Subject: pluggable 40G optical module for our switches

Hello,

We need a QSFP+ optical module for our data-centre switches: four 10 Gb/s lanes each way over multimode fibre, reaching 100 m on OM3. We expect to take 200,000 a year. It is a middle-priced product: buyers compare prices, but a dead link costs them more than the module.

The fit follows SFF-8436. Inside the cage the section is 18.35 x 8.5 mm for 52.4 mm from the tip. The stop face lies 4.2 mm from the tip, in a recess at least 10.6 wide and 1.2 deep, and the cage's side flaps catch 29.6 mm ahead of it. The contact edge is 16.4 x 1.0 mm, reaches 2.5 mm past the stop face and has 19 contacts a side at 0.8 mm. The nose may be 20 mm long and 19 wide, standing 3.4 mm proud on the heat-sink side and 1.6 on the other.

The port takes a 12-fibre MPO plug (IEC 61754-7): opening 8.7 x 5.1 mm, two 0.7 mm guide pins 4.6 apart. The plug presses on the fibre face with up to 12 N, and its 12.4 x 7.7 mm housing must go straight in.

Ports sit side by side behind a curtain of cables. A technician must release and withdraw the module from the aisle with one hand, no tools and less than 30 N, with the host running. Keep it under 145 mm overall and 50 g. A snagged cable can pull with 90 N, and nothing may let go. Plugging in can put 60 N on the contact edge.

Supply is 3.3 V, 1.5 W at most. The host's heat sink touches one broad face, and the case runs at 0 to 70 °C. The case must shield the circuits but stay isolated from signal ground. Ports must stay clean in storage.

The maker assembles fibre-optic modules. Permanent tools are fine, but there is no capacity to mill each case, and cases are closed by hand at a bench.

Regards

# The design

**What is left to choose**

The cage fixes the section, the stop, the latch position and the contact edge. The MPO standard fixes the port. My freedom is what lies between them, and how a hand reaches the latch. Four loads matter: 90 N outwards on the plug, 60 N inwards on the contact edge, 12 N inwards on the fibre face, and up to 30 N on whatever the technician pulls.

**Reaching the latch through the cables**

A hinged bail at the nose is the first idea. To be reachable past a plug it would have to be some 50 mm long, and it would then sweep 50 mm through the next row of cables. A straight pull needs no room to the side, so I choose a tab in front of the port that draws a slider along both sides of the body.

The slider is a U of 0.5 mm half-hard 304 stainless sheet. The side recesses are 0.65 mm deep, which leaves 0.1 mm of play inside the arms and keeps them 0.05 mm under flush. The cage's flaps drop into side pockets and bear on cast shoulders 29.6 mm before the stop face, so a pull on the cable never goes through the slider. Pulled forward 1.8 mm, ramps at the arms' ends lift the flaps. The ramp crests stand 9.10 mm from the middle, and the shoulders' square faces end at 8.83 mm, where a bevel takes over and lets the flap slide out.

Two springs return the slider. Each is stainless wire 0.25 mm thick, 1.5 mm across, with 15 active coils and a free length of 8.4 mm, fitted at 6.9 mm. The rate is Gd⁴/8D³n = 70,000 × 0.0039 / (8 × 1.95 × 15) ≈ 1.17 N/mm. Together they give 3.5 N at rest and 7.7 N at full stroke, which leaves most of the 30 N for the cage's own friction.

The tab is stiff TPU moulded over two pierced ears of the slider. Between its rails is a window 31 mm long and 14.95 mm wide, so the 12.4 mm plug housing passes. The tab also falls by 1.7 degrees away from the port: under the housing's corners its top reaches 0.35 mm above the heat-sink face, and the plug's underside passes at 0.40 mm.

**A case that opens along its length**

Could the case be a closed sleeve, loaded from one end? The port's receptacle needs ears to carry 90 N, and these are 14.6 mm wide behind a 12.8 mm mouth, so it can't enter from the front. From the tail it must pass the latch pockets, whose floors are 15.1 mm apart. Two 0.8 mm walls leave 13.5 mm. So the case is a trough and a cover, and everything goes in from above, which also suits bench assembly.

Milling is excluded. Folded sheet would need separate inserts for the ferrule seat, the heat pedestal and the thick nose. I take zinc die castings, plated with copper and nickel. Aluminium would be lighter, but 50 g does not demand it, and zinc fills 0.8 mm walls with a long tool life. The shell needs a slide on each side for the hooks at its tail, and draft inside. The screw holes are drilled and tapped.

The card takes 16.4 of the 18.35 mm width at the tail, which leaves no room for a screw. The cover therefore hooks under two 45 degree bevels there, and two M1.6 x 5 countersunk screws close it at the nose, with 3.85 mm of thread engaged.

Bare metal on metal would touch at a few high spots and leave slots between them. Instead, a lap on the cover presses two conductive silicone beads, 0.7 mm wide and 1.0 mm high, down to 0.8 mm on shelves in the shell. A further gasket seals round the ferrule. The beads are soft, Shore 30 A, because they push the cover up against the small tail hooks: I estimate 0.3 N/mm over 80 mm, about 24 N. The card pad's push adds to that.

**Light and plug force**

If the lens sat directly at the port, the plug's 12 N would press on the board and its bonded optics. So a bought pigtail joins them: an MT ferrule at the port and a ribbon that spans 31.2 mm to a lens block on the board. The shell backs the ferrule with an undrafted wall, through a 0.3 mm stainless keeper that also holds the guide pins. The ribbon bows by 1.9 mm, which stores 0.3 mm of length for tolerances.

The receptacle is glass-filled PBT. Its four corner guides begin 5.4 mm ahead of the ferrule and the pins stand 2.2 mm proud, so the plug is in line before it meets them. Two arms catch the plug's ridges, and the plug's own sleeve locks them.

**Heat and the card**

The driver and amplifier dissipate 0.6 and 0.5 W. On the far side of the board, 0.6 W through 1.0 mm of bare laminate under a 2.4 x 3.6 mm die would cost about 230 K. They go on the heat-sink side, against a 0.5 mm thermal pad on a pedestal in the shell. The lens block stops the pedestal from covering the dies fully. 1.9 x 3.6 mm of contact through 0.38 mm at 6 W/(m K) gives 9.3 K/W, so about 6 K for the driver.

A second pad, 1.5 mm thick, is squeezed between board and cover behind the lasers. It cools them and presses the card on its ledges. Two cast keys in notches of the card take the plugging force. Copper must stay back from the card's edges and ledges, so that signal ground does not meet the case; the board's layout isn't in the model yet.

**Assembly**

Dies, arrays, lens and pigtail go on the board first, then pins, keeper, gasket and receptacle. The tab is moulded on the slider, and the slider is turned down onto the shell. Springs, thermal pad and beads follow, then the board with its optics, then the card pad. The cover hooks in at the tail and closes with two screws. Labels and a TPE dust plug finish it.

**Check against the brief**

- Cage fit: met. Section 18.35 x 8.5 mm, stop recess 11 x 1.4 mm, shoulders at 29.6 mm, card 16.4 x 1.0 mm reaching 2.5 mm. The 19 contacts a side at 0.8 mm span 14.4 mm between outer centres, which the card's width holds.
- Port: met, 8.7 x 5.1 mm with 0.7 mm pins 4.6 mm apart.
- Nose: met at 3.0 and 1.5 mm proud. It uses the full 20 mm of length, so the casting tolerance must run short.
- Overall length: met, 129 of 145 mm. Mass: met, about 40 of 50 g.
- Plug passes straight in: met only at nominal size, by 0.05 mm over the tab, and a moulded tab varies by more. Its rails flex, so a plug can push it aside, but the tab must fall more steeply before release.
- Release under 30 N, one hand, no tools: the springs take 7.7 N; the total is to be tested in a cage. With the host running, ground must part last, so the layout needs longer ground contacts.
- 90 N on the cable: to be tested. If the flaps bear only on the shell, 0.6 mm deep, the shoulders see 90 / (2 × 1.8 × 0.6) ≈ 42 MPa, which is easy for zinc. The receptacle's arms are the weak link: 45 / (0.6 × 3.2) ≈ 23 MPa in tension where they thin down under the plug's sleeve, and the hooks' offset adds up to 45 × 0.38 / 0.19 ≈ 90 MPa of bending. PBT-GF30 breaks at about 130 MPa, and well below that at 70 °C, so unless the sleeve proves to relieve them, the arms must be taller.
- 60 N on the contact edge: met by calculation. Each key, taken as a free post, sees 30 × 1.95 / 0.51 ≈ 115 MPa, and the wall it joins lowers that. Zinc yields at about 220 MPa, a quarter less at 70 °C.
- 12 N on the fibre face: met, carried by the shell's wall on two strips beside the ribbon: 12 / (2 × 0.6 × 3.5) ≈ 3 MPa, far below yield.
- 1.5 W: the listed dies take 1.16 W, leaving 0.34 W for losses and the controller, which has yet to be chosen and modelled; to be tested.
- 0 to 70 °C case: to be tested at both ends. I estimate the lasers at 78 °C.
- 100 m reach, shielding and ground isolation: to be tested.
- Clean port in storage: not met yet. The dust plug's rounded cap leaves gaps of 0.2 to 0.3 mm at the mouth's corners, and the case is not airtight. Before release the cap needs squarer corners that cover the mouth's, and more height, since at 8.4 mm it overlaps the 8.3 mm mouth by only 0.05 mm above and below; whether the port then stays clean is to be tested. The model still has this rounded 8.4 mm cap, and the tab's fall of only 1.7 degrees.
- Price: not costed.

Two more points stay open. Clamped at both ends, the ribbon bends to a radius of about 26 mm, and about 19 mm at the long end of the tolerances. That is tighter than the 30 mm usual for cables, but the body has no room for more. The glass then sees 72,000 × 0.0625 / 19 ≈ 240 MPa, against 276 for long life, a fifth of the 1,380 proof test; the pigtail's maker must confirm the radius. And the tail hooks are under 0.8 mm wide, so a harder bead must not be substituted. Their creep at 70 °C must be worked out, and the hooks thickened if they give.

design.py (build123d, millimetres) builds the pieces and their assembly, and ends with product, the parts list, where each made piece names the folder of its shop programs. Its other words: bodies: what moves as one, the first standing still; joins: how the copies of a body hold; joints: a tree, each at 0 in the pose drawn; holds_by: the pair that keeps a setting, or hand, or load; stops: copies that meet at the end of a range; springs: their two ends; order: each copy with the way it comes from, and how far; show: about six seconds of the product at work; stands: false if it is held, hung or bolted down; mounted: what a wall, door or bench holds; comes_out: pulls right out; part_of: the larger machine; yearly: how many are made in a year; spec: the ratings, loads, sizes and flows of such a product; turn: leaves its place by turning; tools: tool points with their payload.

FILE: design.py
"""40G QSFP+ SR4 optical module, lying label up. x = 0 is the stop face, z = 0 the heat-sink face."""
from functools import cache
from math import radians, tan

from build123d import *


# QSFP module, SFF-8436 and SFF-8661
WIDTH, HEIGHT = 18.35, 8.5
HALF = WIDTH / 2
TIP_X, TAIL_X, SHOULDER_X, NOSE_X = 4.2, -4.5, -29.6, -68.2
STOP_W, STOP_DEPTH = 11, 1.4  # recess for the cage's stop
CARD_W, CARD_T, CARD_X, CARD_Z, CARD_BEVEL = 16.4, 1.0, 2.5, 5.25, 0.3

# Shell and cover
WALL, EDGE_R, CORNER_R, FLOOR_R, GAP = 0.8, 0.25, 0.4, 0.3, 0.1
DRAFT, INNER_DRAFT = 0.6, 1.5
SEAM_Z, NOSE_SEAM_Z, LIP_H = 5.6, 7.2, 2.2
CHIN_Z, HUMP_Z, HUMP_X = -1.8, -3, (-60.8, -58, -52)
NOSE_TOP, STEP_X = 10, (-59, -57.7)
HOOK_X, HOOK_REACH, HOOK_Z, HOOK_HALF, HOOK_R = -6.5, 1.3, 6.9, 8.4, 0.8
TONGUE_X, TONGUE_W, TONGUE_T = 1.5, 13.2, 0.65
LIP_HOLE_X, LIP_HOLE_Y, LIP_HOLE_D = 1.8, 6.8, 1.2
SCREW_X, SCREW_Y, SCREW_D, HEAD_D, HEAD_RIM, HEAD_SINK = -55.7, 5.8, 1.6, 3, 0.3, 0.15  # ISO 7046
TAP_D, THREAD_DEPTH, DRILL_DEPTH, SCREW_L = 1.25, 4.5, 5.2, 5  # M1.6
LABEL_X, LABEL_L, LABEL_W, LABEL_T, LABEL_SINK = -34, 27.6, 15.2, 0.1, 0.15
SERIAL_X, SERIAL_Z, SERIAL_L, SERIAL_W = -18, 2.75, 16.8, 4.6
LEDGES, LEDGE_Y, LEDGE_W, LEDGE_L = (-12.5, -23.5), 7, 0.8, 2.5  # under the card
KEY_X, KEY_L, KEY_Y, KEY_T, KEY_R, KEY_TOP, CARD_ROOM, CARD_LIFT = -5.55, 1.6, 7.5, 1.2, 0.3, 6.5, 0.35, 0.15
SKIRT_X, SKIRT_Y, SKIRT_Z = -55, 7.6, 4.7  # the cover's ribs behind the slider's arms

# Seam: the cover's lap runs inside the shell's wall and presses a conductive gasket on a shelf
SEAM_PATH = [(-48.95, 5.05), (-45.1, 5.05), (-43.85, 6.3), (-26.4, 6.3), (-24.8, 7.9), (-6.05, 7.9)]  # the lap's centre line
SEAM_R, LAP_T, LAP_PLAY, LAP_END, SHELF_Z, SHELF_W = 1.3, 0.6, 0.15, -8.6, 3.8, 1.2
BEAD_W, BEAD_H, BEAD_SQUEEZE = 0.7, 1, 0.2
BEAD_PATH = [(SEAM_PATH[0][0] + SEAM_R, SEAM_PATH[0][1]), *SEAM_PATH[1:-1], (LAP_END, SEAM_PATH[-1][1])]

# Slider and springs
SHEET, BEND_R, BRIDGE_R, STROKE = 0.5, 0.5, 0.6, 1.8
ARM_HALF, ARM_Z = HALF - GAP / 2, (1, 7.1)
ARM_Y, RECESS_Y, BRIDGE_Z = ARM_HALF - SHEET / 2, ARM_HALF - SHEET - GAP, CHIN_Z - GAP - SHEET
RAMP_X, RAMP_DEPTH, ARM_END, TIP_IN = -37, 1, -30, 0.3  # the tips turn in, so that they can't stub on the cage
POCKET_Y, SHOULDER_BEVEL = 7.55, (1, 0.35)  # the floor backs the bump as it lifts the cage's flap onto the bevel (long, deep)
BUMP_X, BUMP_Z = (-29.5, -28.2, -27.3), (2.8, 5.5)
JOG_X, JOG, EAR_X, EAR_Z = (-69.45, -68.6), 0.55, -73.8, 0.1
EAR_HOLE_X, EAR_HOLE_Z, EAR_HOLE_D = -72, (2.2, 5), 1.6
LUG_ROOT, LUG_CUT, LUG_Z, LUG_REACH = -46.3, 2.5, 5.1, 2.4
LUG_X = LUG_ROOT - BEND_R - SHEET
SPRING_X, SPRING_Y, SPRING_Z, SPRING_D, SPRING_WIRE = -54.2, 7.05, 6.35, 1.5, 0.25
ARM_PATH = [(EAR_X, ARM_Y - JOG), (JOG_X[0], ARM_Y - JOG), (JOG_X[1], ARM_Y), (RAMP_X, ARM_Y),
            (BUMP_X[0], ARM_Y - RAMP_DEPTH), (BUMP_X[1], ARM_Y + GAP), (BUMP_X[2], ARM_Y - TIP_IN)]
ARM_OUTLINE = [(NOSE_X, EAR_Z, 0.2), (EAR_X, EAR_Z, 1), (EAR_X, ARM_Z[1], 1), (ARM_END, ARM_Z[1], 0.3), (ARM_END, BUMP_Z[1], 0.2),
               (BUMP_X[2], BUMP_Z[1], 0.2), (BUMP_X[2], BUMP_Z[0], 0.2), (ARM_END, BUMP_Z[0], 0.2), (ARM_END, ARM_Z[0], 0.3),
               (HUMP_X[0], ARM_Z[0], 0.2)]  # x, z, corner radius

# Pull tab: its origin lies in the parting plane, at the roots
TAB_X, TAB_Z, TAB_FALL = -69.9, 0.2, 1.7
TAB_PLACE = Location((TAB_X, 0, TAB_Z), (0, -TAB_FALL, 0))
TAB_L, TAB_T, RAIL_W, WINDOW_L, WINDOW_R = 54.8, 2.1, 1.7, 31, 4.5
ROOT_H, ROOT_L, ROOT_FOOT = 7.6, 3.8, 9.4
GRIP, WAIST, LOBE, BROW, END = (-32.5, HALF), (-42, 6.5), (-50.7, 8.9), (-53.6, 7.2), (-TAB_L, 4.4)  # points of the grip's outline
PANEL_X, PANEL_RIM, PANEL_DEPTH = -33.6, 1.3, 0.5
RING_X, RING_L, RING_W, RING_R, RING_RIB, RING_H = -43.3, 14.4, (9.4, 6.6, 8), 2.2, 1.1, 0.4  # widths: outer end, waist, inner end
MARKS, MARK_D = ((-32, 7.3, 0), (-51.2, 5, PANEL_DEPTH)), 2.6  # ejector marks: x, y, depth of their face

# MPO port, IEC 61754-7, with an MT ferrule, IEC 61754-5
PORT_Z, PORT_W, PORT_H, KEY_W, KEY_H, MOUTH_W, MOUTH_H = 4.25, 8.7, 5.1, 3.1, 0.8, 12.8, 8.3
CATCH_X, CATCH_TO_FERRULE, RIDGE_W = -67, 8.3, 9.54  # where the plug's ridge bears on the hooks
CATCH_GAP, CATCH_L, LATCH_GAP, LATCH_H, LATCH_ROOT = 8.8, 1.1, 9.7, 3.2, 1.1
LATCH_SPAN, SLEEVE_X = 10.9, -7.2  # the plug's sleeve slides over the arms' tips, so far from the ferrule's face
FERRULE_X = CATCH_X + CATCH_TO_FERRULE
SOCKET_X, SOCKET_EAR, GUIDE_X = (-0.9, 0.3, 1.1), 7.3, -5.4  # ring's front, floor and back, from the ferrule's face
CHANNEL_H, CHANNEL_W, LEAD_L, LEAD_IN, RIB_R, RIB_PINCH = 3.8, 0.9, 1, (0.3, 0.55), 0.4, 0.03  # lead-in: at the sides, above and below
MT_W, MT_H, MT_L, FLANGE_W, FLANGE_H, FLANGE_L = 6.4, 2.5, 8, 7, 3, 2
BOOT_W, BOOT_H, BOOT_L, RIBBON_W, RIBBON_T, RIBBON_SAG = 3.2, 1.2, 0.5, 3, 0.3, 1.9
PIN_D, PIN_PITCH, PIN_OUT, PIN_TIP, PIN_NECK = 0.7, 4.6, 2.2, 0.2, 0.4
KEEPER_T, KEEPER_TOP, PIN_SLOT, PIN_THROAT = 0.3, 2, 0.5, 0.38
FLANGE_X, KEEPER_BACK = FERRULE_X + MT_L - FLANGE_L, FERRULE_X + MT_L + KEEPER_T
GASKET_X, GASKET_L, GASKET_WALL, GASKET_SEAT, GASKET_ROOM = -57.4, 1.5, 1.1, 0.88, 0.6  # squeezed by a fifth, with room to bulge

# Dust plug
CAP_W, CAP_H, CAP_T = 14, 8.4, 2
KNOB_L, KNOB_W, KNOB_H, KNOB_END, KNOB_WAIST = 12.2, 9.2, 6.6, 2.4, 2.8
STEM_L, STEM_PINCH = 9, 0.4

# Board and optics
BOARD_W, CARD_EAR, NECK_X, NECK_W, BOARD_END = 14.6, -8.3, -24.3, 11, -30.5
DIE_X, DIE_Y, DIE = -14, 2.3, (2.4, 3.6, 0.4)
ARRAY_X, ARRAY_Y, ARRAY, FIBRE_PITCH = -16, 1, (0.25, 1, 0.15), 0.25
LENS_X, LENS_L, LENS_W, LENS_H, LENS_HOLLOW, GROOVE_L = -19, 3.6, 9.2, 1.8, (2.2, 7.2, 0.5), 2
PAD_X, PAD, PAD_SQUEEZE = -13.2, (3, 9, 0.5, 0.5), 0.12  # length, width, thickness, corner radius
CARD_PAD_X, CARD_PAD, CARD_PAD_SQUEEZE = -16.8, (7, 7.8, 1.5, 0.5), 0.35
PEDESTAL_Z = CARD_Z - DIE[2] - PAD[2] + PAD_SQUEEZE

ON_Z = (Align.CENTER, Align.CENTER, Align.MIN)
ON_X = (Align.MIN, Align.CENTER, Align.CENTER)


def lean(height, angle=DRAFT):
    return abs(height) * tan(radians(angle))


def boss(x0, x1, half, foot, crest, y=0, r=CORNER_R):
    """A drafted block along z, with its sizes given at the crest. Subtracted, it is a pocket with that floor."""
    grow = lean(crest - foot, INNER_DRAFT)
    with BuildPart() as block:
        with BuildSketch(Plane(((x0 + x1) / 2, y, foot), (1, 0, 0), (0, 0, crest - foot))):
            RectangleRounded(x1 - x0 + 2 * grow, 2 * (half + grow), r + grow)
        extrude(amount=abs(crest - foot), taper=INNER_DRAFT)
    return block.part


def rounded(corners):
    """The face inside corners (u, v) or (u, v, radius)."""
    with BuildSketch() as face:
        with BuildLine():
            Polyline([c[:2] for c in corners], close=True)
        make_face()
        for u, v, radius in (c for c in corners if len(c) > 2):
            fillet(face.vertices().sort_by_distance((u, v))[0], radius)
    return face.sketch


def strip(path, thickness, radius):
    """The section of a bent strip along its centre line."""
    with BuildSketch() as section:
        with BuildLine():
            FilletPolyline(path, radius=radius + thickness / 2)
        trace(line_width=thickness)
    return section.sketch


def side_edges(part, choose):
    """The edges of both side faces whose middle is chosen."""
    return [e for e in part.edges() if abs(abs(e.center().Y) - HALF) < 1e-6 and choose(e.center())]


def along_seam(out, foot, crest):
    """A drafted block whose crest lies so far outside the lap's centre line. Subtracted, it is a pocket with that floor."""
    with BuildPart() as block:
        with BuildSketch(Plane((0, 0, crest), (1, 0, 0), (0, 0, crest - foot))):
            add(rounded([(x, s * y, SEAM_R) for s in (1, -1) for x, y in SEAM_PATH[::s]]))
            offset(amount=out)
        extrude(amount=-abs(crest - foot))
        draft(block.faces() - block.faces().filter_by(Plane.XY), Plane((0, 0, crest), z_dir=(0, 0, crest - foot)), INNER_DRAFT)
    return block.part


def shell_room():
    """The room in the shell, round the gasket's shelf, the card's ledges and the pad's pedestal"""
    with BuildPart() as room:
        add(along_seam(LAP_T / 2 + LAP_PLAY, HEIGHT, SHELF_Z))
        add(along_seam(LAP_T / 2 + LAP_PLAY - SHELF_W, SHELF_Z, WALL))
        add(boss(PAD_X - PAD[0] / 2, PAD_X + PAD[0] / 2, PAD[1] / 2, 0, PEDESTAL_Z), mode=Mode.SUBTRACT)
        for x in LEDGES:
            for s in (1, -1):
                add(boss(x, x + LEDGE_L, LEDGE_W / 2, 0, CARD_Z, s * LEDGE_Y, GAP), mode=Mode.SUBTRACT)
        fillet(room.edges().group_by(Axis.Z)[0], FLOOR_R)
    return room.part


@cache
def make_shell():
    hook_top, groove, (bevel_l, bevel) = HEIGHT - GAP, (SPRING_D + GAP) / 2, SHOULDER_BEVEL
    with BuildPart() as shell:
        with BuildSketch(Plane.XZ):  # behind the lugs the seam has play, and the gasket presses the cover against the hooks
            add(rounded([(NOSE_X, CHIN_Z), (HUMP_X[0], CHIN_Z), (HUMP_X[0], HUMP_Z), (HUMP_X[1], HUMP_Z, 6), (HUMP_X[2], 0, 4),
                         (TIP_X, 0, 0.4), (TIP_X, LIP_H), (TAIL_X, LIP_H), (TAIL_X - lean(hook_top - LIP_H), hook_top),
                         (HOOK_X - HOOK_REACH, hook_top), (HOOK_X - HOOK_REACH, HOOK_Z + HOOK_REACH), (HOOK_X, HOOK_Z), (HOOK_X, SEAM_Z - GAP, HOOK_R),
                         (SHOULDER_X - GAP, SEAM_Z - GAP), (SHOULDER_X - GAP, NOSE_SEAM_Z - GAP), (LUG_X + SHEET, NOSE_SEAM_Z - GAP),
                         (LUG_X + SHEET, NOSE_SEAM_Z), (NOSE_X + lean(NOSE_SEAM_Z - CHIN_Z), NOSE_SEAM_Z)]))
        extrude(amount=HALF, both=True)
        fillet(side_edges(shell, lambda c: c.Z < 0.3 and c.X > HUMP_X[0] + GAP or c.X > TIP_X - GAP), EDGE_R)
        # Side recesses, latch pockets with their shoulders, slots for the release bumps
        with BuildSketch(Plane.XY.offset(ARM_Z[0] - GAP)):
            add(rounded([(NOSE_X, HALF), (NOSE_X, RECESS_Y), (RAMP_X - STROKE, RECESS_Y), (ARM_END - 2 * STROKE, POCKET_Y), (SHOULDER_X, POCKET_Y),
                         (SHOULDER_X, HALF - bevel), (SHOULDER_X + bevel_l, HALF)]))
            mirror(about=Plane.XZ)
        extrude(amount=HEIGHT, mode=Mode.SUBTRACT)
        with Locations([(SHOULDER_X, s * HALF, BUMP_Z[0] - GAP) for s in (1, -1)]):
            Box(BUMP_X[2] - SHOULDER_X + 2 * GAP, 2 * (HALF - POCKET_Y), HEIGHT, align=(Align.MIN, Align.CENTER, Align.MIN), mode=Mode.SUBTRACT)
        with BuildSketch(Plane.YZ.offset(HUMP_X[0])):  # the slider's bridge wraps the chin
            Rectangle(2 * WIDTH, 2 * WIDTH)
            add(rounded([(-RECESS_Y, CHIN_Z, BRIDGE_R), (RECESS_Y, CHIN_Z, BRIDGE_R), (RECESS_Y, HEIGHT), (-RECESS_Y, HEIGHT)]), mode=Mode.SUBTRACT)
        extrude(amount=NOSE_X - HUMP_X[0], mode=Mode.SUBTRACT)
        add(shell_room(), mode=Mode.SUBTRACT)
        add(boss(LAP_END, 0, HOOK_HALF, HEIGHT, CARD_Z - CARD_ROOM), mode=Mode.SUBTRACT)
        for s in (1, -1):
            # Key for the card's notch, which also backs the hook, and rebate for the cover's skirt
            add(boss(KEY_X - KEY_L / 2, KEY_X + KEY_L / 2, KEY_T / 2, SHELF_Z, KEY_TOP, s * (KEY_Y + KEY_T / 2), KEY_R))
            add(boss(NOSE_X - 1, SKIRT_X + GAP, HALF - SKIRT_Y + GAP, HEIGHT, SKIRT_Z - GAP, s * HALF), mode=Mode.SUBTRACT)
            # Spring groove, and the lug's slot, relieved so that its front end stops the lug at the root
            add(boss(SPRING_X, LUG_X, groove, HEIGHT, SPRING_Z - groove, s * SPRING_Y, GAP), mode=Mode.SUBTRACT)
            add(boss(LUG_X - STROKE - CORNER_R, LUG_ROOT + GAP, groove, HEIGHT, LUG_Z - 2 * GAP, s * SPRING_Y, GAP), mode=Mode.SUBTRACT)
            add(boss(LUG_X - STROKE, LUG_ROOT + GAP, LUG_REACH + 3 * GAP, HEIGHT, LUG_Z - 2 * GAP, s * HALF, GAP), mode=Mode.SUBTRACT)
        # Port mouth, then seats for the receptacle's ears, gasket, ferrule and boot
        for x0, x1, half, depth in (
                (NOSE_X - 1, FERRULE_X, MOUTH_W / 2, MOUTH_H / 2),
                (FERRULE_X + SOCKET_X[0], FERRULE_X + SOCKET_X[2] + GAP, SOCKET_EAR + GAP, MOUTH_H / 2),
                (FERRULE_X, GASKET_X + GASKET_L + GASKET_ROOM, MT_W / 2 + GASKET_SEAT, MT_H / 2 + GASKET_SEAT),
                (GASKET_X, FLANGE_X + 1, MT_W / 2 + GAP, MT_H / 2 + GAP),
                (FLANGE_X, KEEPER_BACK + 3, (PIN_PITCH + PIN_D) / 2 + 2 * GAP, BOOT_H / 2 + 2 * GAP)):
            add(boss(x0, x1, half, HEIGHT, PORT_Z - depth, r=GAP), mode=Mode.SUBTRACT)
        # Seat for flange and keeper: its back takes the plug's spring, and has no draft
        seat = boss(FLANGE_X - GAP, KEEPER_BACK + 1, FLANGE_W / 2 + GAP, HEIGHT, PORT_Z - FLANGE_H / 2 - GAP, r=GAP)
        add(seat.split(Plane.YZ.offset(KEEPER_BACK), Keep.BOTTOM), mode=Mode.SUBTRACT)
        add(boss(0, TIP_X + 1, STOP_W / 2, -1, STOP_DEPTH), mode=Mode.SUBTRACT)
        with Locations([(LIP_HOLE_X, s * LIP_HOLE_Y, LIP_H) for s in (1, -1)]):
            Hole(LIP_HOLE_D / 2, LIP_H)
        with Locations([(SCREW_X, s * SCREW_Y, NOSE_SEAM_Z) for s in (1, -1)]):
            Hole(SCREW_D / 2, THREAD_DEPTH)
            Hole(TAP_D / 2, DRILL_DEPTH)
        with BuildSketch(Plane.XZ.offset(HALF)):  # the serial label lies flush
            with Locations((SERIAL_X, SERIAL_Z)):
                RectangleRounded(SERIAL_L + 2 * GAP, SERIAL_W + 2 * GAP, 0.7)
        extrude(amount=-LABEL_T, mode=Mode.SUBTRACT)
    return shell.part

@cache
def make_cover():
    heel, card_top, ceiling, (bevel_l, bevel) = HOOK_X - GAP / 2, CARD_Z + CARD_T, HEIGHT - WALL, SHOULDER_BEVEL
    with BuildPart() as cover:
        with BuildSketch(Plane.XZ):  # the bevel at the tail goes under the shell's hooks
            add(rounded([(NOSE_X, NOSE_SEAM_Z), (SHOULDER_X, NOSE_SEAM_Z), (SHOULDER_X, SEAM_Z), (heel, SEAM_Z, HOOK_R), (heel, HOOK_Z + GAP / 2),
                         (heel - HOOK_REACH, HOOK_Z + HOOK_REACH + GAP / 2), (heel - HOOK_REACH, HEIGHT), (STEP_X[1], HEIGHT, 0.4),
                         (STEP_X[0], NOSE_TOP, 0.4), (NOSE_X, NOSE_TOP, EDGE_R)]))
        extrude(amount=HALF, both=True)
        fillet(side_edges(cover, lambda c: c.Z > HEIGHT - GAP and c.X < heel - 2 * HOOK_REACH), EDGE_R - GAP / 2)
        with BuildSketch(Plane.XY.offset(SEAM_Z)):  # the cover's share of the latch shoulders
            add(rounded([(SHOULDER_X, HALF), (SHOULDER_X, HALF - bevel), (SHOULDER_X + bevel_l, HALF)]))
            mirror(about=Plane.XZ)
        extrude(amount=NOSE_SEAM_Z - SEAM_Z, mode=Mode.SUBTRACT)
        with Locations((TAIL_X, 0, HEIGHT)):
            Box(TAIL_X - heel + 2 * HOOK_REACH, 2 * (HOOK_HALF - GAP), HEIGHT - card_top - CARD_ROOM, align=(Align.MAX, Align.CENTER, Align.MAX))
        with BuildSketch(Plane.XY.offset(HEIGHT)):
            add(rounded([(TAIL_X, TONGUE_W / 2), (TAIL_X, -TONGUE_W / 2), (TONGUE_X, -TONGUE_W / 2, 0.3), (TONGUE_X, TONGUE_W / 2, 0.3)]))
        extrude(amount=-TONGUE_T)
        # Lap, and the room for parts, card, keys, ribbon, plug and receptacle
        add(along_seam(LAP_T / 2, ceiling, SHELF_Z + BEAD_H - BEAD_SQUEEZE).split(Plane.YZ.offset(LAP_END), Keep.BOTTOM))
        room = along_seam(-LAP_T / 2 - GAP, SHELF_Z, ceiling)
        add(room.fillet(FLOOR_R, room.edges().group_by(Axis.Z)[-1]), mode=Mode.SUBTRACT)
        for x0, x1, half, y, top in (
                (LAP_END - GAP, 0, HOOK_HALF - GAP, 0, card_top + CARD_ROOM),
                *((HOOK_X, 0, KEY_T / 2 + GAP, s * (KEY_Y + KEY_T / 2), KEY_TOP + 2 * CARD_ROOM) for s in (1, -1)),
                (KEEPER_BACK, KEEPER_BACK + 3, RIBBON_W, 0, NOSE_SEAM_Z),
                (NOSE_X - 1, FERRULE_X + GUIDE_X - GAP, MOUTH_W / 2 + 2 * GAP, 0, PORT_Z + MOUTH_H / 2),
                (NOSE_X - 1, FERRULE_X + SOCKET_X[2] + GAP, LATCH_GAP / 2 + 2 * GAP, 0, PORT_Z + PORT_H / 2 + WALL + GAP)):
            add(boss(x0, x1, half, SHELF_Z, top, y, 2 * GAP), mode=Mode.SUBTRACT)
        # Skirts and a middle rib carry the nose past the screws; the rib presses the gasket and shuts ferrule and keeper in
        for s in (1, -1):
            add(boss(NOSE_X + 2 * GAP, SKIRT_X, (RECESS_Y - SKIRT_Y - GAP) / 2, ceiling, SKIRT_Z, s * (RECESS_Y + SKIRT_Y) / 2, GAP))
        add(boss(GASKET_X, GASKET_X + GASKET_L + GASKET_ROOM - GAP, MT_W / 2 + GASKET_SEAT - GAP, ceiling, PORT_Z + MT_H / 2 + GASKET_SEAT))
        add(boss(GASKET_X + GASKET_L + GASKET_ROOM - 2 * GAP, KEEPER_BACK - KEEPER_T - 2 * GAP, MT_W / 2, ceiling, PORT_Z + FLANGE_H / 2 + GAP))
        add(boss(FLANGE_X, KEEPER_BACK + CORNER_R, PIN_PITCH / 2, ceiling, PORT_Z + KEEPER_TOP + GAP))
        # The card pad presses the card on its ledges; the stops over them clear the thickest card
        add(boss(CARD_PAD_X - CARD_PAD[0] / 2, CARD_PAD_X + CARD_PAD[0] / 2, CARD_PAD[1] / 2, ceiling, card_top + CARD_PAD[2] - CARD_PAD_SQUEEZE))
        for x in LEDGES:
            for s in (1, -1):
                add(boss(x, x + LEDGE_L, LEDGE_W, ceiling, card_top + CARD_LIFT, s * (LEDGE_Y + LEDGE_W / 3)))
        with BuildSketch(Plane.XY.offset(HEIGHT)):
            with Locations((LABEL_X, 0)):
                RectangleRounded(LABEL_L + 1, LABEL_W + 0.6, 0.8)
        extrude(amount=-LABEL_SINK, mode=Mode.SUBTRACT)
        with Locations([(SCREW_X, s * SCREW_Y, HEIGHT - HEAD_SINK - HEAD_RIM) for s in (1, -1)]):
            Cylinder(HEAD_D / 2 + HEAD_SINK, 1, align=ON_Z, mode=Mode.SUBTRACT)
            CounterSinkHole(SCREW_D / 2 + GAP, HEAD_D / 2, HEIGHT - NOSE_SEAM_Z, 90)
    return cover.part


@cache
def make_slider():
    bend_top, inside = BRIDGE_Z + SHEET + BRIDGE_R, ARM_HALF - SHEET
    with BuildPart() as slider:
        with BuildSketch(Plane.XY.offset(BRIDGE_Z)):
            add(strip(ARM_PATH, SHEET, BEND_R))
        extrude(amount=NOSE_TOP)
        with BuildSketch(Plane.XZ):
            add(rounded([(NOSE_X, bend_top), *ARM_OUTLINE, (HUMP_X[0], bend_top)]))
            with Locations([(EAR_HOLE_X, z) for z in EAR_HOLE_Z]):
                Circle(EAR_HOLE_D / 2, mode=Mode.SUBTRACT)
            with Locations((LUG_ROOT, LUG_Z)):
                Rectangle(LUG_CUT, HEIGHT, align=(Align.MAX, Align.MIN), mode=Mode.SUBTRACT)
        extrude(amount=-WIDTH, mode=Mode.INTERSECT)
        with BuildSketch(Plane.XY.offset(LUG_Z)):  # lanced lug: spring seat and stop
            add(rounded([(LUG_ROOT + 1, ARM_HALF), (LUG_X, ARM_HALF, BEND_R + SHEET), (LUG_X, ARM_HALF - LUG_REACH), (LUG_X + SHEET, ARM_HALF - LUG_REACH),
                         (LUG_X + SHEET, inside, BEND_R), (LUG_ROOT + 1, inside)]))
        extrude(amount=ARM_Z[1] - LUG_Z)
        with BuildSketch(Plane.YZ.offset(NOSE_X)):  # bridge
            add(rounded([(0, BRIDGE_Z), (ARM_HALF, BRIDGE_Z, BRIDGE_R + SHEET), (ARM_HALF, 0), (inside, 0), (inside, BRIDGE_Z + SHEET, BRIDGE_R), (0, BRIDGE_Z + SHEET)]))
        extrude(amount=HUMP_X[0] - NOSE_X)
        mirror(about=Plane.XZ)
    return slider.part


def grip_outline(inset):
    """The tab's waisted outline, drawn in by inset."""
    with BuildSketch() as outline:
        with BuildLine():
            Polyline(END, (-TAB_L, 0), (0, 0), (0, HALF), GRIP)
            ThreePointArc(GRIP, WAIST, LOBE)
            ThreePointArc(LOBE, BROW, END)
        make_face()
        for corner, radius in ((GRIP, 5), (LOBE, 2.5), (END, 2.5)):
            fillet(outline.vertices().sort_by_distance(corner)[0], radius)
        mirror(about=Plane.XZ)
        if inset:
            offset(amount=-inset)
    return outline.sketch


@cache
def make_pull_tab():
    face = TAB_T / 2
    with BuildPart() as tab:
        with BuildSketch():
            add(grip_outline(0))
        extrude(amount=ROOT_H, taper=DRAFT)
        with BuildSketch(Plane.XY.offset(ROOT_H)):
            RectangleRounded(2 * WINDOW_L, WIDTH - 2 * RAIL_W + 2 * lean(ROOT_H), WINDOW_R)
        extrude(amount=-ROOT_H, taper=DRAFT, mode=Mode.SUBTRACT)
        extrude(tab.faces().sort_by(Axis.Z)[0], amount=face)
        with BuildSketch(Plane.XZ):  # the roots fall to the rails
            add(rounded([(1, -TAB_T), (1, ROOT_H), (-ROOT_L, ROOT_H, 2), (-ROOT_FOOT, face, 7), (-TAB_L - 1, face), (-TAB_L - 1, -TAB_T)]))
        extrude(amount=WIDTH, both=True, mode=Mode.INTERSECT)
        upper = tab.edges().filter_by(lambda e: min(v.Z for v in e.vertices()) > face - GAP)
        fillet([e for e in upper if e.center().X < -WINDOW_L / 2 or abs(e.tangent_at(0.5).Y) < 0.5], 0.4)  # all but those across the roots
        fillet([e for e in tab.edges().group_by(Axis.Z)[0] if e.center().X < -GAP], 0.3)
        with BuildSketch(Plane.XY.offset(face)) as panel:
            add(grip_outline(PANEL_RIM))
            split(bisect_by=Plane.YZ.offset(PANEL_X), keep=Keep.BOTTOM)
            fillet(panel.vertices().group_by(Axis.X)[-1], 0.4)
        extrude(amount=-PANEL_DEPTH, mode=Mode.SUBTRACT)
        with BuildSketch(Plane((RING_X, 0, face - PANEL_DEPTH))) as ring:
            with BuildLine():
                far, near = (ThreePointArc([(n * RING_L / 2, s * w / 2) for n, w in zip((-1, 0, 1), RING_W)]) for s in (1, -1))
                Line(far @ 0, near @ 0)
                Line(far @ 1, near @ 1)
            make_face()
            fillet(ring.vertices(), RING_R)
            offset(amount=-RING_RIB, mode=Mode.SUBTRACT)
        extrude(amount=RING_H)
        with Locations([(x, s * y, face - depth) for x, y, depth in MARKS for s in (1, -1)]):
            Hole(MARK_D / 2, GAP)
        add(TAB_PLACE.inverse() * make_slider(), mode=Mode.SUBTRACT)
    return tab.part


def make_spring():
    with BuildPart() as spring:
        Cylinder(SPRING_D / 2, LUG_X - SPRING_X, align=ON_Z)
        Hole(SPRING_D / 2 - SPRING_WIRE)
    return spring.part


def make_receptacle():
    front, floor, back = SOCKET_X
    top, bottom, arm, span, tip = PORT_H / 2 + WALL, -MOUTH_H / 2, LATCH_GAP / 2, LATCH_SPAN / 2, -CATCH_TO_FERRULE - CATCH_L
    foot, crest = ((width - RIDGE_W) / 2 - CATCH_TO_FERRULE for width in (LATCH_GAP, CATCH_GAP))
    with BuildPart() as socket:
        with BuildSketch(Plane.YZ.offset(back)):
            with Locations((0, (top + bottom) / 2)):
                RectangleRounded(LATCH_GAP, top - bottom, 0.3)
        extrude(amount=GUIDE_X - back)
        with BuildSketch(Plane.YZ.offset(back)):  # ears, which the shell holds
            RectangleRounded(2 * SOCKET_EAR, 2 * (NOSE_SEAM_Z - PORT_Z) - GAP, 0.3)
        extrude(amount=front - back)
        # The port guides the plug by its four corners before the pins meet it
        for width, height, z in ((PORT_W, PORT_H, 0), (KEY_W, 2 * KEY_H, -PORT_H / 2)):
            with BuildSketch(Plane.YZ.offset(floor)):
                with Locations((0, z)):
                    RectangleRounded(width, height, CORNER_R)
            extrude(amount=GUIDE_X - floor, mode=Mode.SUBTRACT)
            for x, flare in ((GUIDE_X, 2), (GUIDE_X + LEAD_L, 0)):
                with BuildSketch(Plane.YZ.offset(x)):
                    with Locations((0, z)):
                        RectangleRounded(width + flare * LEAD_IN[0], height + flare * LEAD_IN[1], CORNER_R)
            loft(mode=Mode.SUBTRACT)
        with Locations([(back, s * (arm - CHANNEL_W / 2), 0) for s in (1, -1)]):  # channels for the plug's ridges
            Box(back - GUIDE_X, CHANNEL_W, CHANNEL_H, align=(Align.MAX, Align.CENTER, Align.CENTER), mode=Mode.SUBTRACT)
        with BuildSketch():  # latch arms: the plug's sleeve locks them, and once it is drawn back their slopes let go
            add(rounded([(floor, arm), (foot, arm), (crest, CATCH_GAP / 2), (crest - GAP, CATCH_GAP / 2), (tip, arm + GAP / 2), (tip, span - 2 * GAP),
                         (crest, span), (SLEEVE_X, span), (SLEEVE_X + 0.4, arm + WALL), (front, arm + LATCH_ROOT, 0.5),
                         (front, arm + 2 * LATCH_ROOT), (floor, arm + 2 * LATCH_ROOT)]))
            mirror(about=Plane.XZ)
        extrude(amount=LATCH_H / 2, both=True)
        with BuildSketch(Plane.YZ):  # crush ribs centre the ferrule, and keep the receptacle on it
            Rectangle(MT_W + 2 * GAP, MT_H + 2 * GAP)
            with GridLocations(PIN_PITCH, MT_H + 2 * (RIB_R - RIB_PINCH), 2, 2):
                Circle(RIB_R, mode=Mode.SUBTRACT)
            with GridLocations(MT_W + 2 * (RIB_R - RIB_PINCH), 0, 2, 1):
                Circle(RIB_R, mode=Mode.SUBTRACT)
        extrude(amount=back, mode=Mode.SUBTRACT)
    return socket.part


def make_dust_plug():
    end = KNOB_END - KNOB_L
    with BuildPart() as plug:
        with BuildSketch(Plane.XZ):
            with BuildLine():
                Polyline((-CAP_T, 0), (-KNOB_L, 0), (-KNOB_L, KNOB_H / 2), (end, KNOB_H / 2))
                ThreePointArc((end, KNOB_H / 2), ((end - CAP_T) / 2, KNOB_WAIST / 2), (-CAP_T, KNOB_H / 2))
                Line((-CAP_T, KNOB_H / 2), (-CAP_T, 0))
            make_face()
            mirror(about=Plane.XZ)
        extrude(amount=KNOB_W / 2, both=True)
        fillet([e for e in plug.edges() if e.center().X < -CAP_T - GAP], 0.4)
        with BuildSketch(Plane.YZ):
            RectangleRounded(CAP_W, CAP_H, 1.5)
        extrude(amount=-CAP_T)
        fillet(plug.faces().filter_by(Plane.YZ).sort_by(Axis.X)[-2].outer_wire().edges(), 0.4)
        with BuildSketch(Plane.YZ):  # the stem is pinched between the guide plates and hollow over the pins
            RectangleRounded(PORT_W - 2 * GAP, PORT_H + STEM_PINCH, 2 * CORNER_R)
        extrude(amount=STEM_L)
        chamfer(plug.edges().group_by(Axis.X)[-1], STEM_PINCH)
        with BuildSketch(Plane.YZ.offset(STEM_L)):
            RectangleRounded(MT_W, MT_H, CORNER_R)
        extrude(amount=-STEM_L + 1, taper=1, mode=Mode.SUBTRACT)
    return plug.part


NOTCH = (KEY_X + KEY_L / 2 + GAP, KEY_X - KEY_L / 2 - GAP)
BOARD_EDGE = [(CARD_X, CARD_W / 2), (NOTCH[0], CARD_W / 2), (NOTCH[0], BOARD_W / 2, 0.5), (NOTCH[1], BOARD_W / 2, 0.5), (NOTCH[1], CARD_W / 2),
              (CARD_EAR, CARD_W / 2, 0.3), (CARD_EAR, BOARD_W / 2, 0.5), (NECK_X, BOARD_W / 2, 1), (NECK_X - (BOARD_W - NECK_W) / 2, NECK_W / 2, 1),
              (BOARD_END, NECK_W / 2, 1)]
BOARD_OUTLINE = BOARD_EDGE + [(x, -y, *r) for x, y, *r in BOARD_EDGE[::-1]]


def make_board():
    with BuildPart() as board:
        with BuildSketch():
            add(rounded(BOARD_OUTLINE))
        extrude(amount=CARD_T)
        chamfer(board.edges().filter_by(Axis.Y).group_by(Axis.X)[-1], CARD_BEVEL)
    return board.part


def make_chip(size):
    with BuildPart() as chip:
        Box(*size, align=ON_Z)
    return chip.part


def make_lens():
    focus, foot = ARRAY_X - LENS_X, CARD_Z - PORT_Z
    with BuildPart() as lens:
        with Locations((0, 0, foot)):
            Box(LENS_L, LENS_W, LENS_H, align=(Align.MIN, Align.CENTER, Align.MAX))
        with Locations((LENS_L, 0, foot)):  # hollow over the arrays and their wires
            Box(*LENS_HOLLOW, align=(Align.MAX, Align.CENTER, Align.MAX), mode=Mode.SUBTRACT)
        with BuildSketch(Plane.XZ):  # 45 degree mirror
            add(rounded([(focus + 0.3, 0.3), (focus - 1, -1), (focus + 0.3, -1)]))
        extrude(amount=2, both=True, mode=Mode.SUBTRACT)
        with Locations((0, 0, RIBBON_T / 2)):  # bed for the fibres; its 12 grooves are left out
            Box(GROOVE_L, RIBBON_W + GAP, LENS_H, align=(Align.MIN, Align.CENTER, Align.MAX), mode=Mode.SUBTRACT)
    return lens.part


def make_ferrule():
    with BuildPart() as ferrule:
        Box(MT_L, MT_W, MT_H, align=ON_X)
        with Locations((MT_L - FLANGE_L, 0, 0)):
            Box(FLANGE_L, FLANGE_W, FLANGE_H, align=ON_X)
            Box(FLANGE_L + BOOT_L, BOOT_W, BOOT_H, align=ON_X)
        with Locations(Plane.YZ):
            with GridLocations(PIN_PITCH, 0, 2, 1):
                Hole(PIN_D / 2)
            with GridLocations(FIBRE_PITCH, 0, 12, 1):
                Hole(0.125 / 2, GAP)
    return ferrule.part


def make_ribbon():
    span = LENS_X - FERRULE_X - MT_L - BOOT_L
    low, end = Vector(span / 2, 0, -RIBBON_SAG), Vector(span, 0, 0)
    with BuildPart() as ribbon:
        with BuildLine():  # the bow, of radius 32, holds 0.3 of spare fibre for the tolerances between lens and port
            arc = TangentArc((0, 0, 0), low / 2, tangent=(1, 0, 0))
            for point in (low, (low + end) / 2, end):
                arc = TangentArc(arc @ 1, point, tangent=arc % 1)
            Line(end, (span + GROOVE_L, 0, 0))
        with BuildSketch(Plane.YZ):
            Rectangle(RIBBON_W, RIBBON_T)
        sweep()
    return ribbon.part


def make_guide_pin():
    r, groove = PIN_D / 2, MT_L + KEEPER_T + GAP / 2
    with BuildPart() as pin:
        with BuildSketch():
            add(rounded([(-PIN_OUT, 0), (-PIN_OUT, PIN_TIP / 2), (-PIN_OUT + 0.5, r), (MT_L, r), (MT_L, PIN_NECK / 2), (groove, PIN_NECK / 2), (groove, r), (groove + 0.5, r), (groove + 0.5, 0)]))
        revolve(axis=Axis.X)
    return pin.part


# The keeper straddles the boot from above, and the throats of its slots click over the pins' necks
SLOT_SIDE = [(PIN_SLOT / 2 + GAP / 2, -FLANGE_H / 2), (PIN_THROAT / 2, -PIN_SLOT), (PIN_SLOT / 2, -PIN_SLOT / 2), (PIN_SLOT / 2, KEEPER_TOP - WALL, 0.2)]
KEEPER_EDGE = [(BOOT_W / 2 + GAP / 2, BOOT_H / 2 + GAP), (BOOT_W / 2 + GAP / 2, -FLANGE_H / 2),
               *((PIN_PITCH / 2 + s * u, v, *r) for s in (-1, 1) for u, v, *r in SLOT_SIDE[::-s]),
               (FLANGE_W / 2, -FLANGE_H / 2, 0.3), (FLANGE_W / 2, KEEPER_TOP, 0.3)]
KEEPER_OUTLINE = KEEPER_EDGE + [(-u, v, *r) for u, v, *r in KEEPER_EDGE[::-1]]


def make_keeper():
    with BuildPart() as keeper:
        with BuildSketch():
            add(rounded(KEEPER_OUTLINE))
        extrude(amount=KEEPER_T)
    return keeper.part


def make_gasket():
    with BuildPart() as gasket:
        with BuildSketch():
            RectangleRounded(MT_W + 2 * GASKET_WALL, MT_H + 2 * GASKET_WALL, 0.5)
            Rectangle(MT_W, MT_H, mode=Mode.SUBTRACT)
        extrude(amount=GASKET_L)
    return gasket.part


def make_seam_gasket():
    with BuildPart() as gasket:
        with BuildSketch():
            add(strip(BEAD_PATH, BEAD_W, SEAM_R - BEAD_W / 2))
        extrude(amount=BEAD_H / 2, both=True)
    return gasket.part


def make_cut_sheet(length, width, thickness, radius):
    with BuildPart() as sheet:
        with BuildSketch():
            RectangleRounded(length, width, radius)
        extrude(amount=thickness)
    return sheet.part


RATING_LABEL, SERIAL_LABEL = (LABEL_L, LABEL_W, LABEL_T, 1.5), (SERIAL_L, SERIAL_W, LABEL_T, 0.6)


def make_rating_label():
    return make_cut_sheet(*RATING_LABEL)


def make_serial_label():
    return make_cut_sheet(*SERIAL_LABEL)


def make_thermal_pad():
    return make_cut_sheet(*PAD)


def make_card_pad():
    return make_cut_sheet(*CARD_PAD)

def make_screw():
    r, head = SCREW_D / 2, HEAD_D / 2
    with BuildPart() as screw:
        with BuildSketch(Plane.XZ):
            add(rounded([(0, 0), (head, 0), (head, -HEAD_RIM), (r, -HEAD_RIM - head + r), (r, -SCREW_L + 0.2), (r - 0.2, -SCREW_L), (0, -SCREW_L)]))
        revolve(axis=Axis.Z)
        for plane in (Plane.XZ, Plane.YZ):  # cross recess
            with BuildSketch(plane):
                add(rounded([(-0.8, 0), (-0.25, -0.9), (0.25, -0.9), (0.8, 0)]))
            extrude(amount=0.22, both=True, mode=Mode.SUBTRACT)
    return screw.part


def at(x, y, z):
    return [x, y, z - HUMP_Z]


if __name__ == "__main__":
    module, port, lens = Location(at(0, 0, 0)), Location(at(FERRULE_X, 0, PORT_Z)), Location(at(LENS_X, 0, PORT_Z))
    on_board, across = Location(at(0, 0, CARD_Z), (180, 0, 0)), Plane.YZ.location
    spring, screw, pin, bead = make_spring(), make_screw(), make_guide_pin(), make_seam_gasket()
    assembly = Compound(children=[
        module * make_shell(),  # Shell-1
        module * make_cover(),  # Cover-1
        module * make_slider(),  # Latch slider-1
        module * TAB_PLACE * make_pull_tab(),  # Pull tab-1
        *[Location(at(SPRING_X, s * SPRING_Y, SPRING_Z), (0, 90, 0)) * spring for s in (-1, 1)],  # Spring
        *[Location(at(SCREW_X, s * SCREW_Y, HEIGHT - HEAD_SINK)) * screw for s in (-1, 1)],  # Screw
        Location(at(NOSE_X, 0, PORT_Z)) * make_dust_plug(),  # Dust plug-1
        port * make_receptacle(),  # MPO receptacle-1
        port * make_ferrule(),  # Ferrule-1
        port * Pos(MT_L + BOOT_L, 0, 0) * make_ribbon(),  # Fibre ribbon-1
        *[port * Pos(0, s * PIN_PITCH / 2, 0) * pin for s in (-1, 1)],  # Guide pin
        port * Pos(MT_L, 0, 0) * across * make_keeper(),  # Pin keeper-1
        Location(at(GASKET_X, 0, PORT_Z)) * across * make_gasket(),  # EMI gasket-1
        *[Location(at(0, 0, SHELF_Z + BEAD_H / 2), (turn, 0, 0)) * bead for turn in (180, 0)],  # Seam gasket
        on_board * Pos(0, 0, -CARD_T) * make_board(),  # Board-1
        on_board * Pos(DIE_X, DIE_Y, 0) * make_chip(DIE),  # Driver chip-1
        on_board * Pos(DIE_X, -DIE_Y, 0) * make_chip(DIE),  # Amplifier chip-1
        on_board * Pos(ARRAY_X, ARRAY_Y, 0) * make_chip(ARRAY),  # VCSEL array-1
        on_board * Pos(ARRAY_X, -ARRAY_Y, 0) * make_chip(ARRAY),
        lens * make_lens(),  # Lens block-1
        Location(at(PAD_X, 0, PEDESTAL_Z)) * make_thermal_pad(),  # Thermal pad-1
        Location(at(CARD_PAD_X, 0, CARD_Z + CARD_T)) * make_card_pad(),  # Card pad-1
        Location(at(LABEL_X, 0, HEIGHT - LABEL_SINK)) * make_rating_label(),  # Rating label-1
        Location(at(SERIAL_X, LABEL_T - HALF, SERIAL_Z), (90, 0, 0)) * make_serial_label(),  # Serial label-1
    ])

PIGTAIL = "MT fibre pigtail, 12 x OM3 50/125, bend-insensitive, proof-tested at 1380 MPa, cleaved to length within 0.05"
DIES, ARRAYS, BEADS = ["Driver chip-1", "Amplifier chip-1"], ["VCSEL array-1", "Photodiode array-1"], ["Seam gasket-1", "Seam gasket-2"]
UP, DOWN, FRONT, PLUG_OUT = [0, 0, 1], [0, 0, -1], [-1, 0, 0], STEM_L + 5
product = {
    "name": "40G QSFP+ SR4 optical module",
    "yearly": 200000,
    "pieces": {
        "Shell": {"folder": "shell", "material": "zinc", "finish": "nickel"},
        "Cover": {"folder": "cover", "material": "zinc", "finish": "nickel"},
        "Latch slider": {"folder": "slider", "material": "stainless steel 304", "finish": "stainless steel"},  # half-hard strip
        "Pull tab": {"folder": "pull_tab", "material": "TPU", "finish": "black plastic"},  # Shore 70 D
        "Spring": {"folder": "spring", "material": "stainless steel 304", "finish": "stainless steel"},
        "Dust plug": {"folder": "dust_plug", "material": "TPE", "finish": "black plastic"},
        "MPO receptacle": {"folder": "receptacle", "material": "PBT-GF30 V0", "finish": "black plastic"},
        "Pin keeper": {"folder": "keeper", "material": "stainless spring steel 301", "finish": "stainless steel"},
        "EMI gasket": {"folder": "gasket", "material": "silicone", "finish": "grey rubber"},  # filled with nickel-graphite
        "Seam gasket": {"folder": "seam_gasket", "material": "silicone", "finish": "grey rubber"},  # Shore 30 A for a low closing force, filled with nickel-graphite
        "Thermal pad": {"folder": "thermal_pad", "material": "silicone", "finish": "#8fb4d8 rubber"},  # filled with ceramic, 6 W/(m K)
        "Card pad": {"folder": "card_pad", "material": "silicone", "finish": "#8fb4d8 rubber"},  # of the same sheet grade: it also cools the lasers
        "Rating label": {"folder": "rating_label", "material": "PET", "finish": "white plastic"},
        "Serial label": {"folder": "serial_label", "material": "PET", "finish": "white plastic"},
        "Board": {"folder": "board", "material": "FR4", "finish": "green plastic"},  # its ground is isolated from the case, as SFF-8436 asks
        "Screw": {"bought": "countersunk screw ISO 7046 M1.6 x 5, cross recess, with locking patch", "material": "stainless steel 304", "finish": "stainless steel",
                  "threads": [{"male": True, "d": SCREW_D, "pitch": 0.35, "from": [0, 0, -1], "to": [0, 0, -SCREW_L]}]},
        "Ferrule": {"bought": PIGTAIL, "material": "PPS-GF40", "finish": "dark grey plastic", "grams": 0.25},
        "Fibre ribbon": {"bought": PIGTAIL, "material": "glass", "finish": "#40c8c8 plastic", "grams": 0.02},
        "Guide pin": {"bought": "MT guide pin 0.7, grooved", "material": "stainless steel 420", "finish": "stainless steel"},
        "Lens block": {"bought": "12-channel right-angle lens array with fibre grooves, PEI", "material": "PPSU", "finish": "clear", "grams": 0.06},
        "Driver chip": {"bought": "4 x 10 Gb/s VCSEL driver, bumped die, 3.3 V 0.6 W", "finish": "dark grey plastic", "grams": 0.01},
        "Amplifier chip": {"bought": "4 x 10 Gb/s limiting receiver amplifier, bumped die, 3.3 V 0.5 W", "finish": "dark grey plastic", "grams": 0.01},
        "VCSEL array": {"bought": "1 x 4 VCSEL array, bare die, 850 nm, 0.06 W", "finish": "gold", "grams": 0.0002},
        "Photodiode array": {"bought": "1 x 4 PIN photodiode array, bare die, 850 nm", "finish": "gold", "grams": 0.0002},
    },
    "bodies": {"module": ["Shell-1"], "latch": ["Latch slider-1", "Pull tab-1"], "plug": ["Dust plug-1"]},
    "joins": [["Pull tab-1", "Latch slider-1", "overmould"],
              *[[die, "Board-1", how] for die in DIES for how in ("solder", "glue")],  # reflowed, then underfilled
              *[[array, "Board-1", "glue"] for array in ARRAYS],  # silver epoxy, placed within 0.005; their bond wires are left out
              ["Lens block-1", "Board-1", "glue"], ["Fibre ribbon-1", "Lens block-1", "glue"],
              *[[bead, "Shell-1", "glue"] for bead in BEADS],  # conductive silicone adhesive, neutral-curing (alkoxy)
              ["Thermal pad-1", "Shell-1", "glue"], ["Card pad-1", "Board-1", "glue"],  # they cling by their own tack
              ["Rating label-1", "Cover-1", "glue"], ["Serial label-1", "Shell-1", "glue"]],
    "joints": [{"name": "release", "type": "slide", "on": "module", "moves": "latch", "at": at(LUG_X, 0, PORT_Z), "axis": FRONT, "range": [0, STROKE]},
               {"name": "uncap", "type": "slide", "on": "module", "moves": "plug", "at": at(NOSE_X, 0, PORT_Z), "axis": FRONT, "range": [0, PLUG_OUT],
                "comes_out": True, "holds_by": ["Dust plug-1", "MPO receptacle-1"]}],
    "stops": [{"joint": "release", "at": end, "between": ["Latch slider-1", "Shell-1"]} for end in (0, STROKE)],
    "springs": [{"copy": f"Spring-{n}", "from": ["module", at(SPRING_X, s * SPRING_Y, SPRING_Z)], "to": ["latch", at(LUG_X, s * SPRING_Y, SPRING_Z)]}
                for n, s in ((1, -1), (2, 1))],
    "order": [
        {"put": ["Shell-1"]},
        {"group": "latch", "steps": [{"put": ["Latch slider-1"]}, {"put": ["Pull tab-1"], "from": FRONT, "travel": 10}]},  # moulded in place
        {"put": ["@latch"], "turn": {"at": at(HUMP_X[0], 0, BRIDGE_Z + SHEET), "axis": [0, -1, 0], "angle": 16}, "from": FRONT, "travel": 50},
        {"put": ["Spring-1", "Spring-2", "Thermal pad-1", *BEADS], "from": UP, "travel": 10},
        {"group": "optics", "steps": [
            {"put": ["Board-1"]},
            {"put": DIES + ARRAYS, "from": DOWN, "travel": 5},
            {"put": ["Lens block-1"], "from": DOWN, "travel": 5},
            {"put": ["Ferrule-1", "Fibre ribbon-1"], "from": DOWN, "travel": 5},
            {"put": ["Guide pin-1", "Guide pin-2"], "from": FRONT, "travel": 12},
            {"put": ["Pin keeper-1"], "from": UP, "travel": 5},
            {"put": ["EMI gasket-1"], "from": FRONT, "travel": 8},
            {"put": ["MPO receptacle-1"], "from": FRONT, "travel": 8}]},
        {"put": ["@optics"], "from": UP, "travel": 12},
        {"put": ["Card pad-1"], "from": UP, "travel": 5},
        {"put": ["Cover-1"], "turn": {"at": at(HOOK_X - HOOK_REACH, 0, HOOK_Z + HOOK_REACH), "axis": [0, 1, 0], "angle": 5}, "path": [[-1.8, 0, 1.5], [0, 0, 10]]},
        {"put": ["Screw-1", "Screw-2", "Rating label-1"], "from": UP, "travel": 10},
        {"put": ["Serial label-1"], "from": [0, -1, 0], "travel": 5},
        {"put": ["Dust plug-1"], "from": FRONT, "travel": PLUG_OUT}],
    "show": [{"move": {"uncap": PLUG_OUT}, "seconds": 1.5}, {"move": {"release": STROKE}, "seconds": 0.8}, {"move": {"release": 0}, "seconds": 0.5},
             {"move": {"release": STROKE}, "seconds": 0.8}, {"move": {"release": 0}, "seconds": 0.5}, {"move": {"uncap": 0}, "seconds": 1.5}],
    "stands": False, "mounted": ["Shell-1"], "part_of": "network switch",
    "spec": {"mates": [["Shell-1", "QSFP module"], ["Shell-1", "MPO adapter"], ["Ferrule-1", "MT ferrule"]],
             "swap": {"pull": FRONT, "grip": "Pull tab-1", "release": "release", "tools": False},
             "volts": 3.3, "watts": 1.5, "grams": 40, "size": [129, WIDTH, NOSE_TOP - HUMP_Z],
             "loads": [{"joint": "release", "newtons": 30}, {"on": "MPO receptacle-1", "newtons": 90, "way": FRONT},
                       {"on": "Ferrule-1", "newtons": 12, "way": [1, 0, 0]}, {"on": "Board-1", "newtons": 60, "way": FRONT, "at": at(CARD_X, 0, CARD_Z + CARD_T / 2)}]},
}
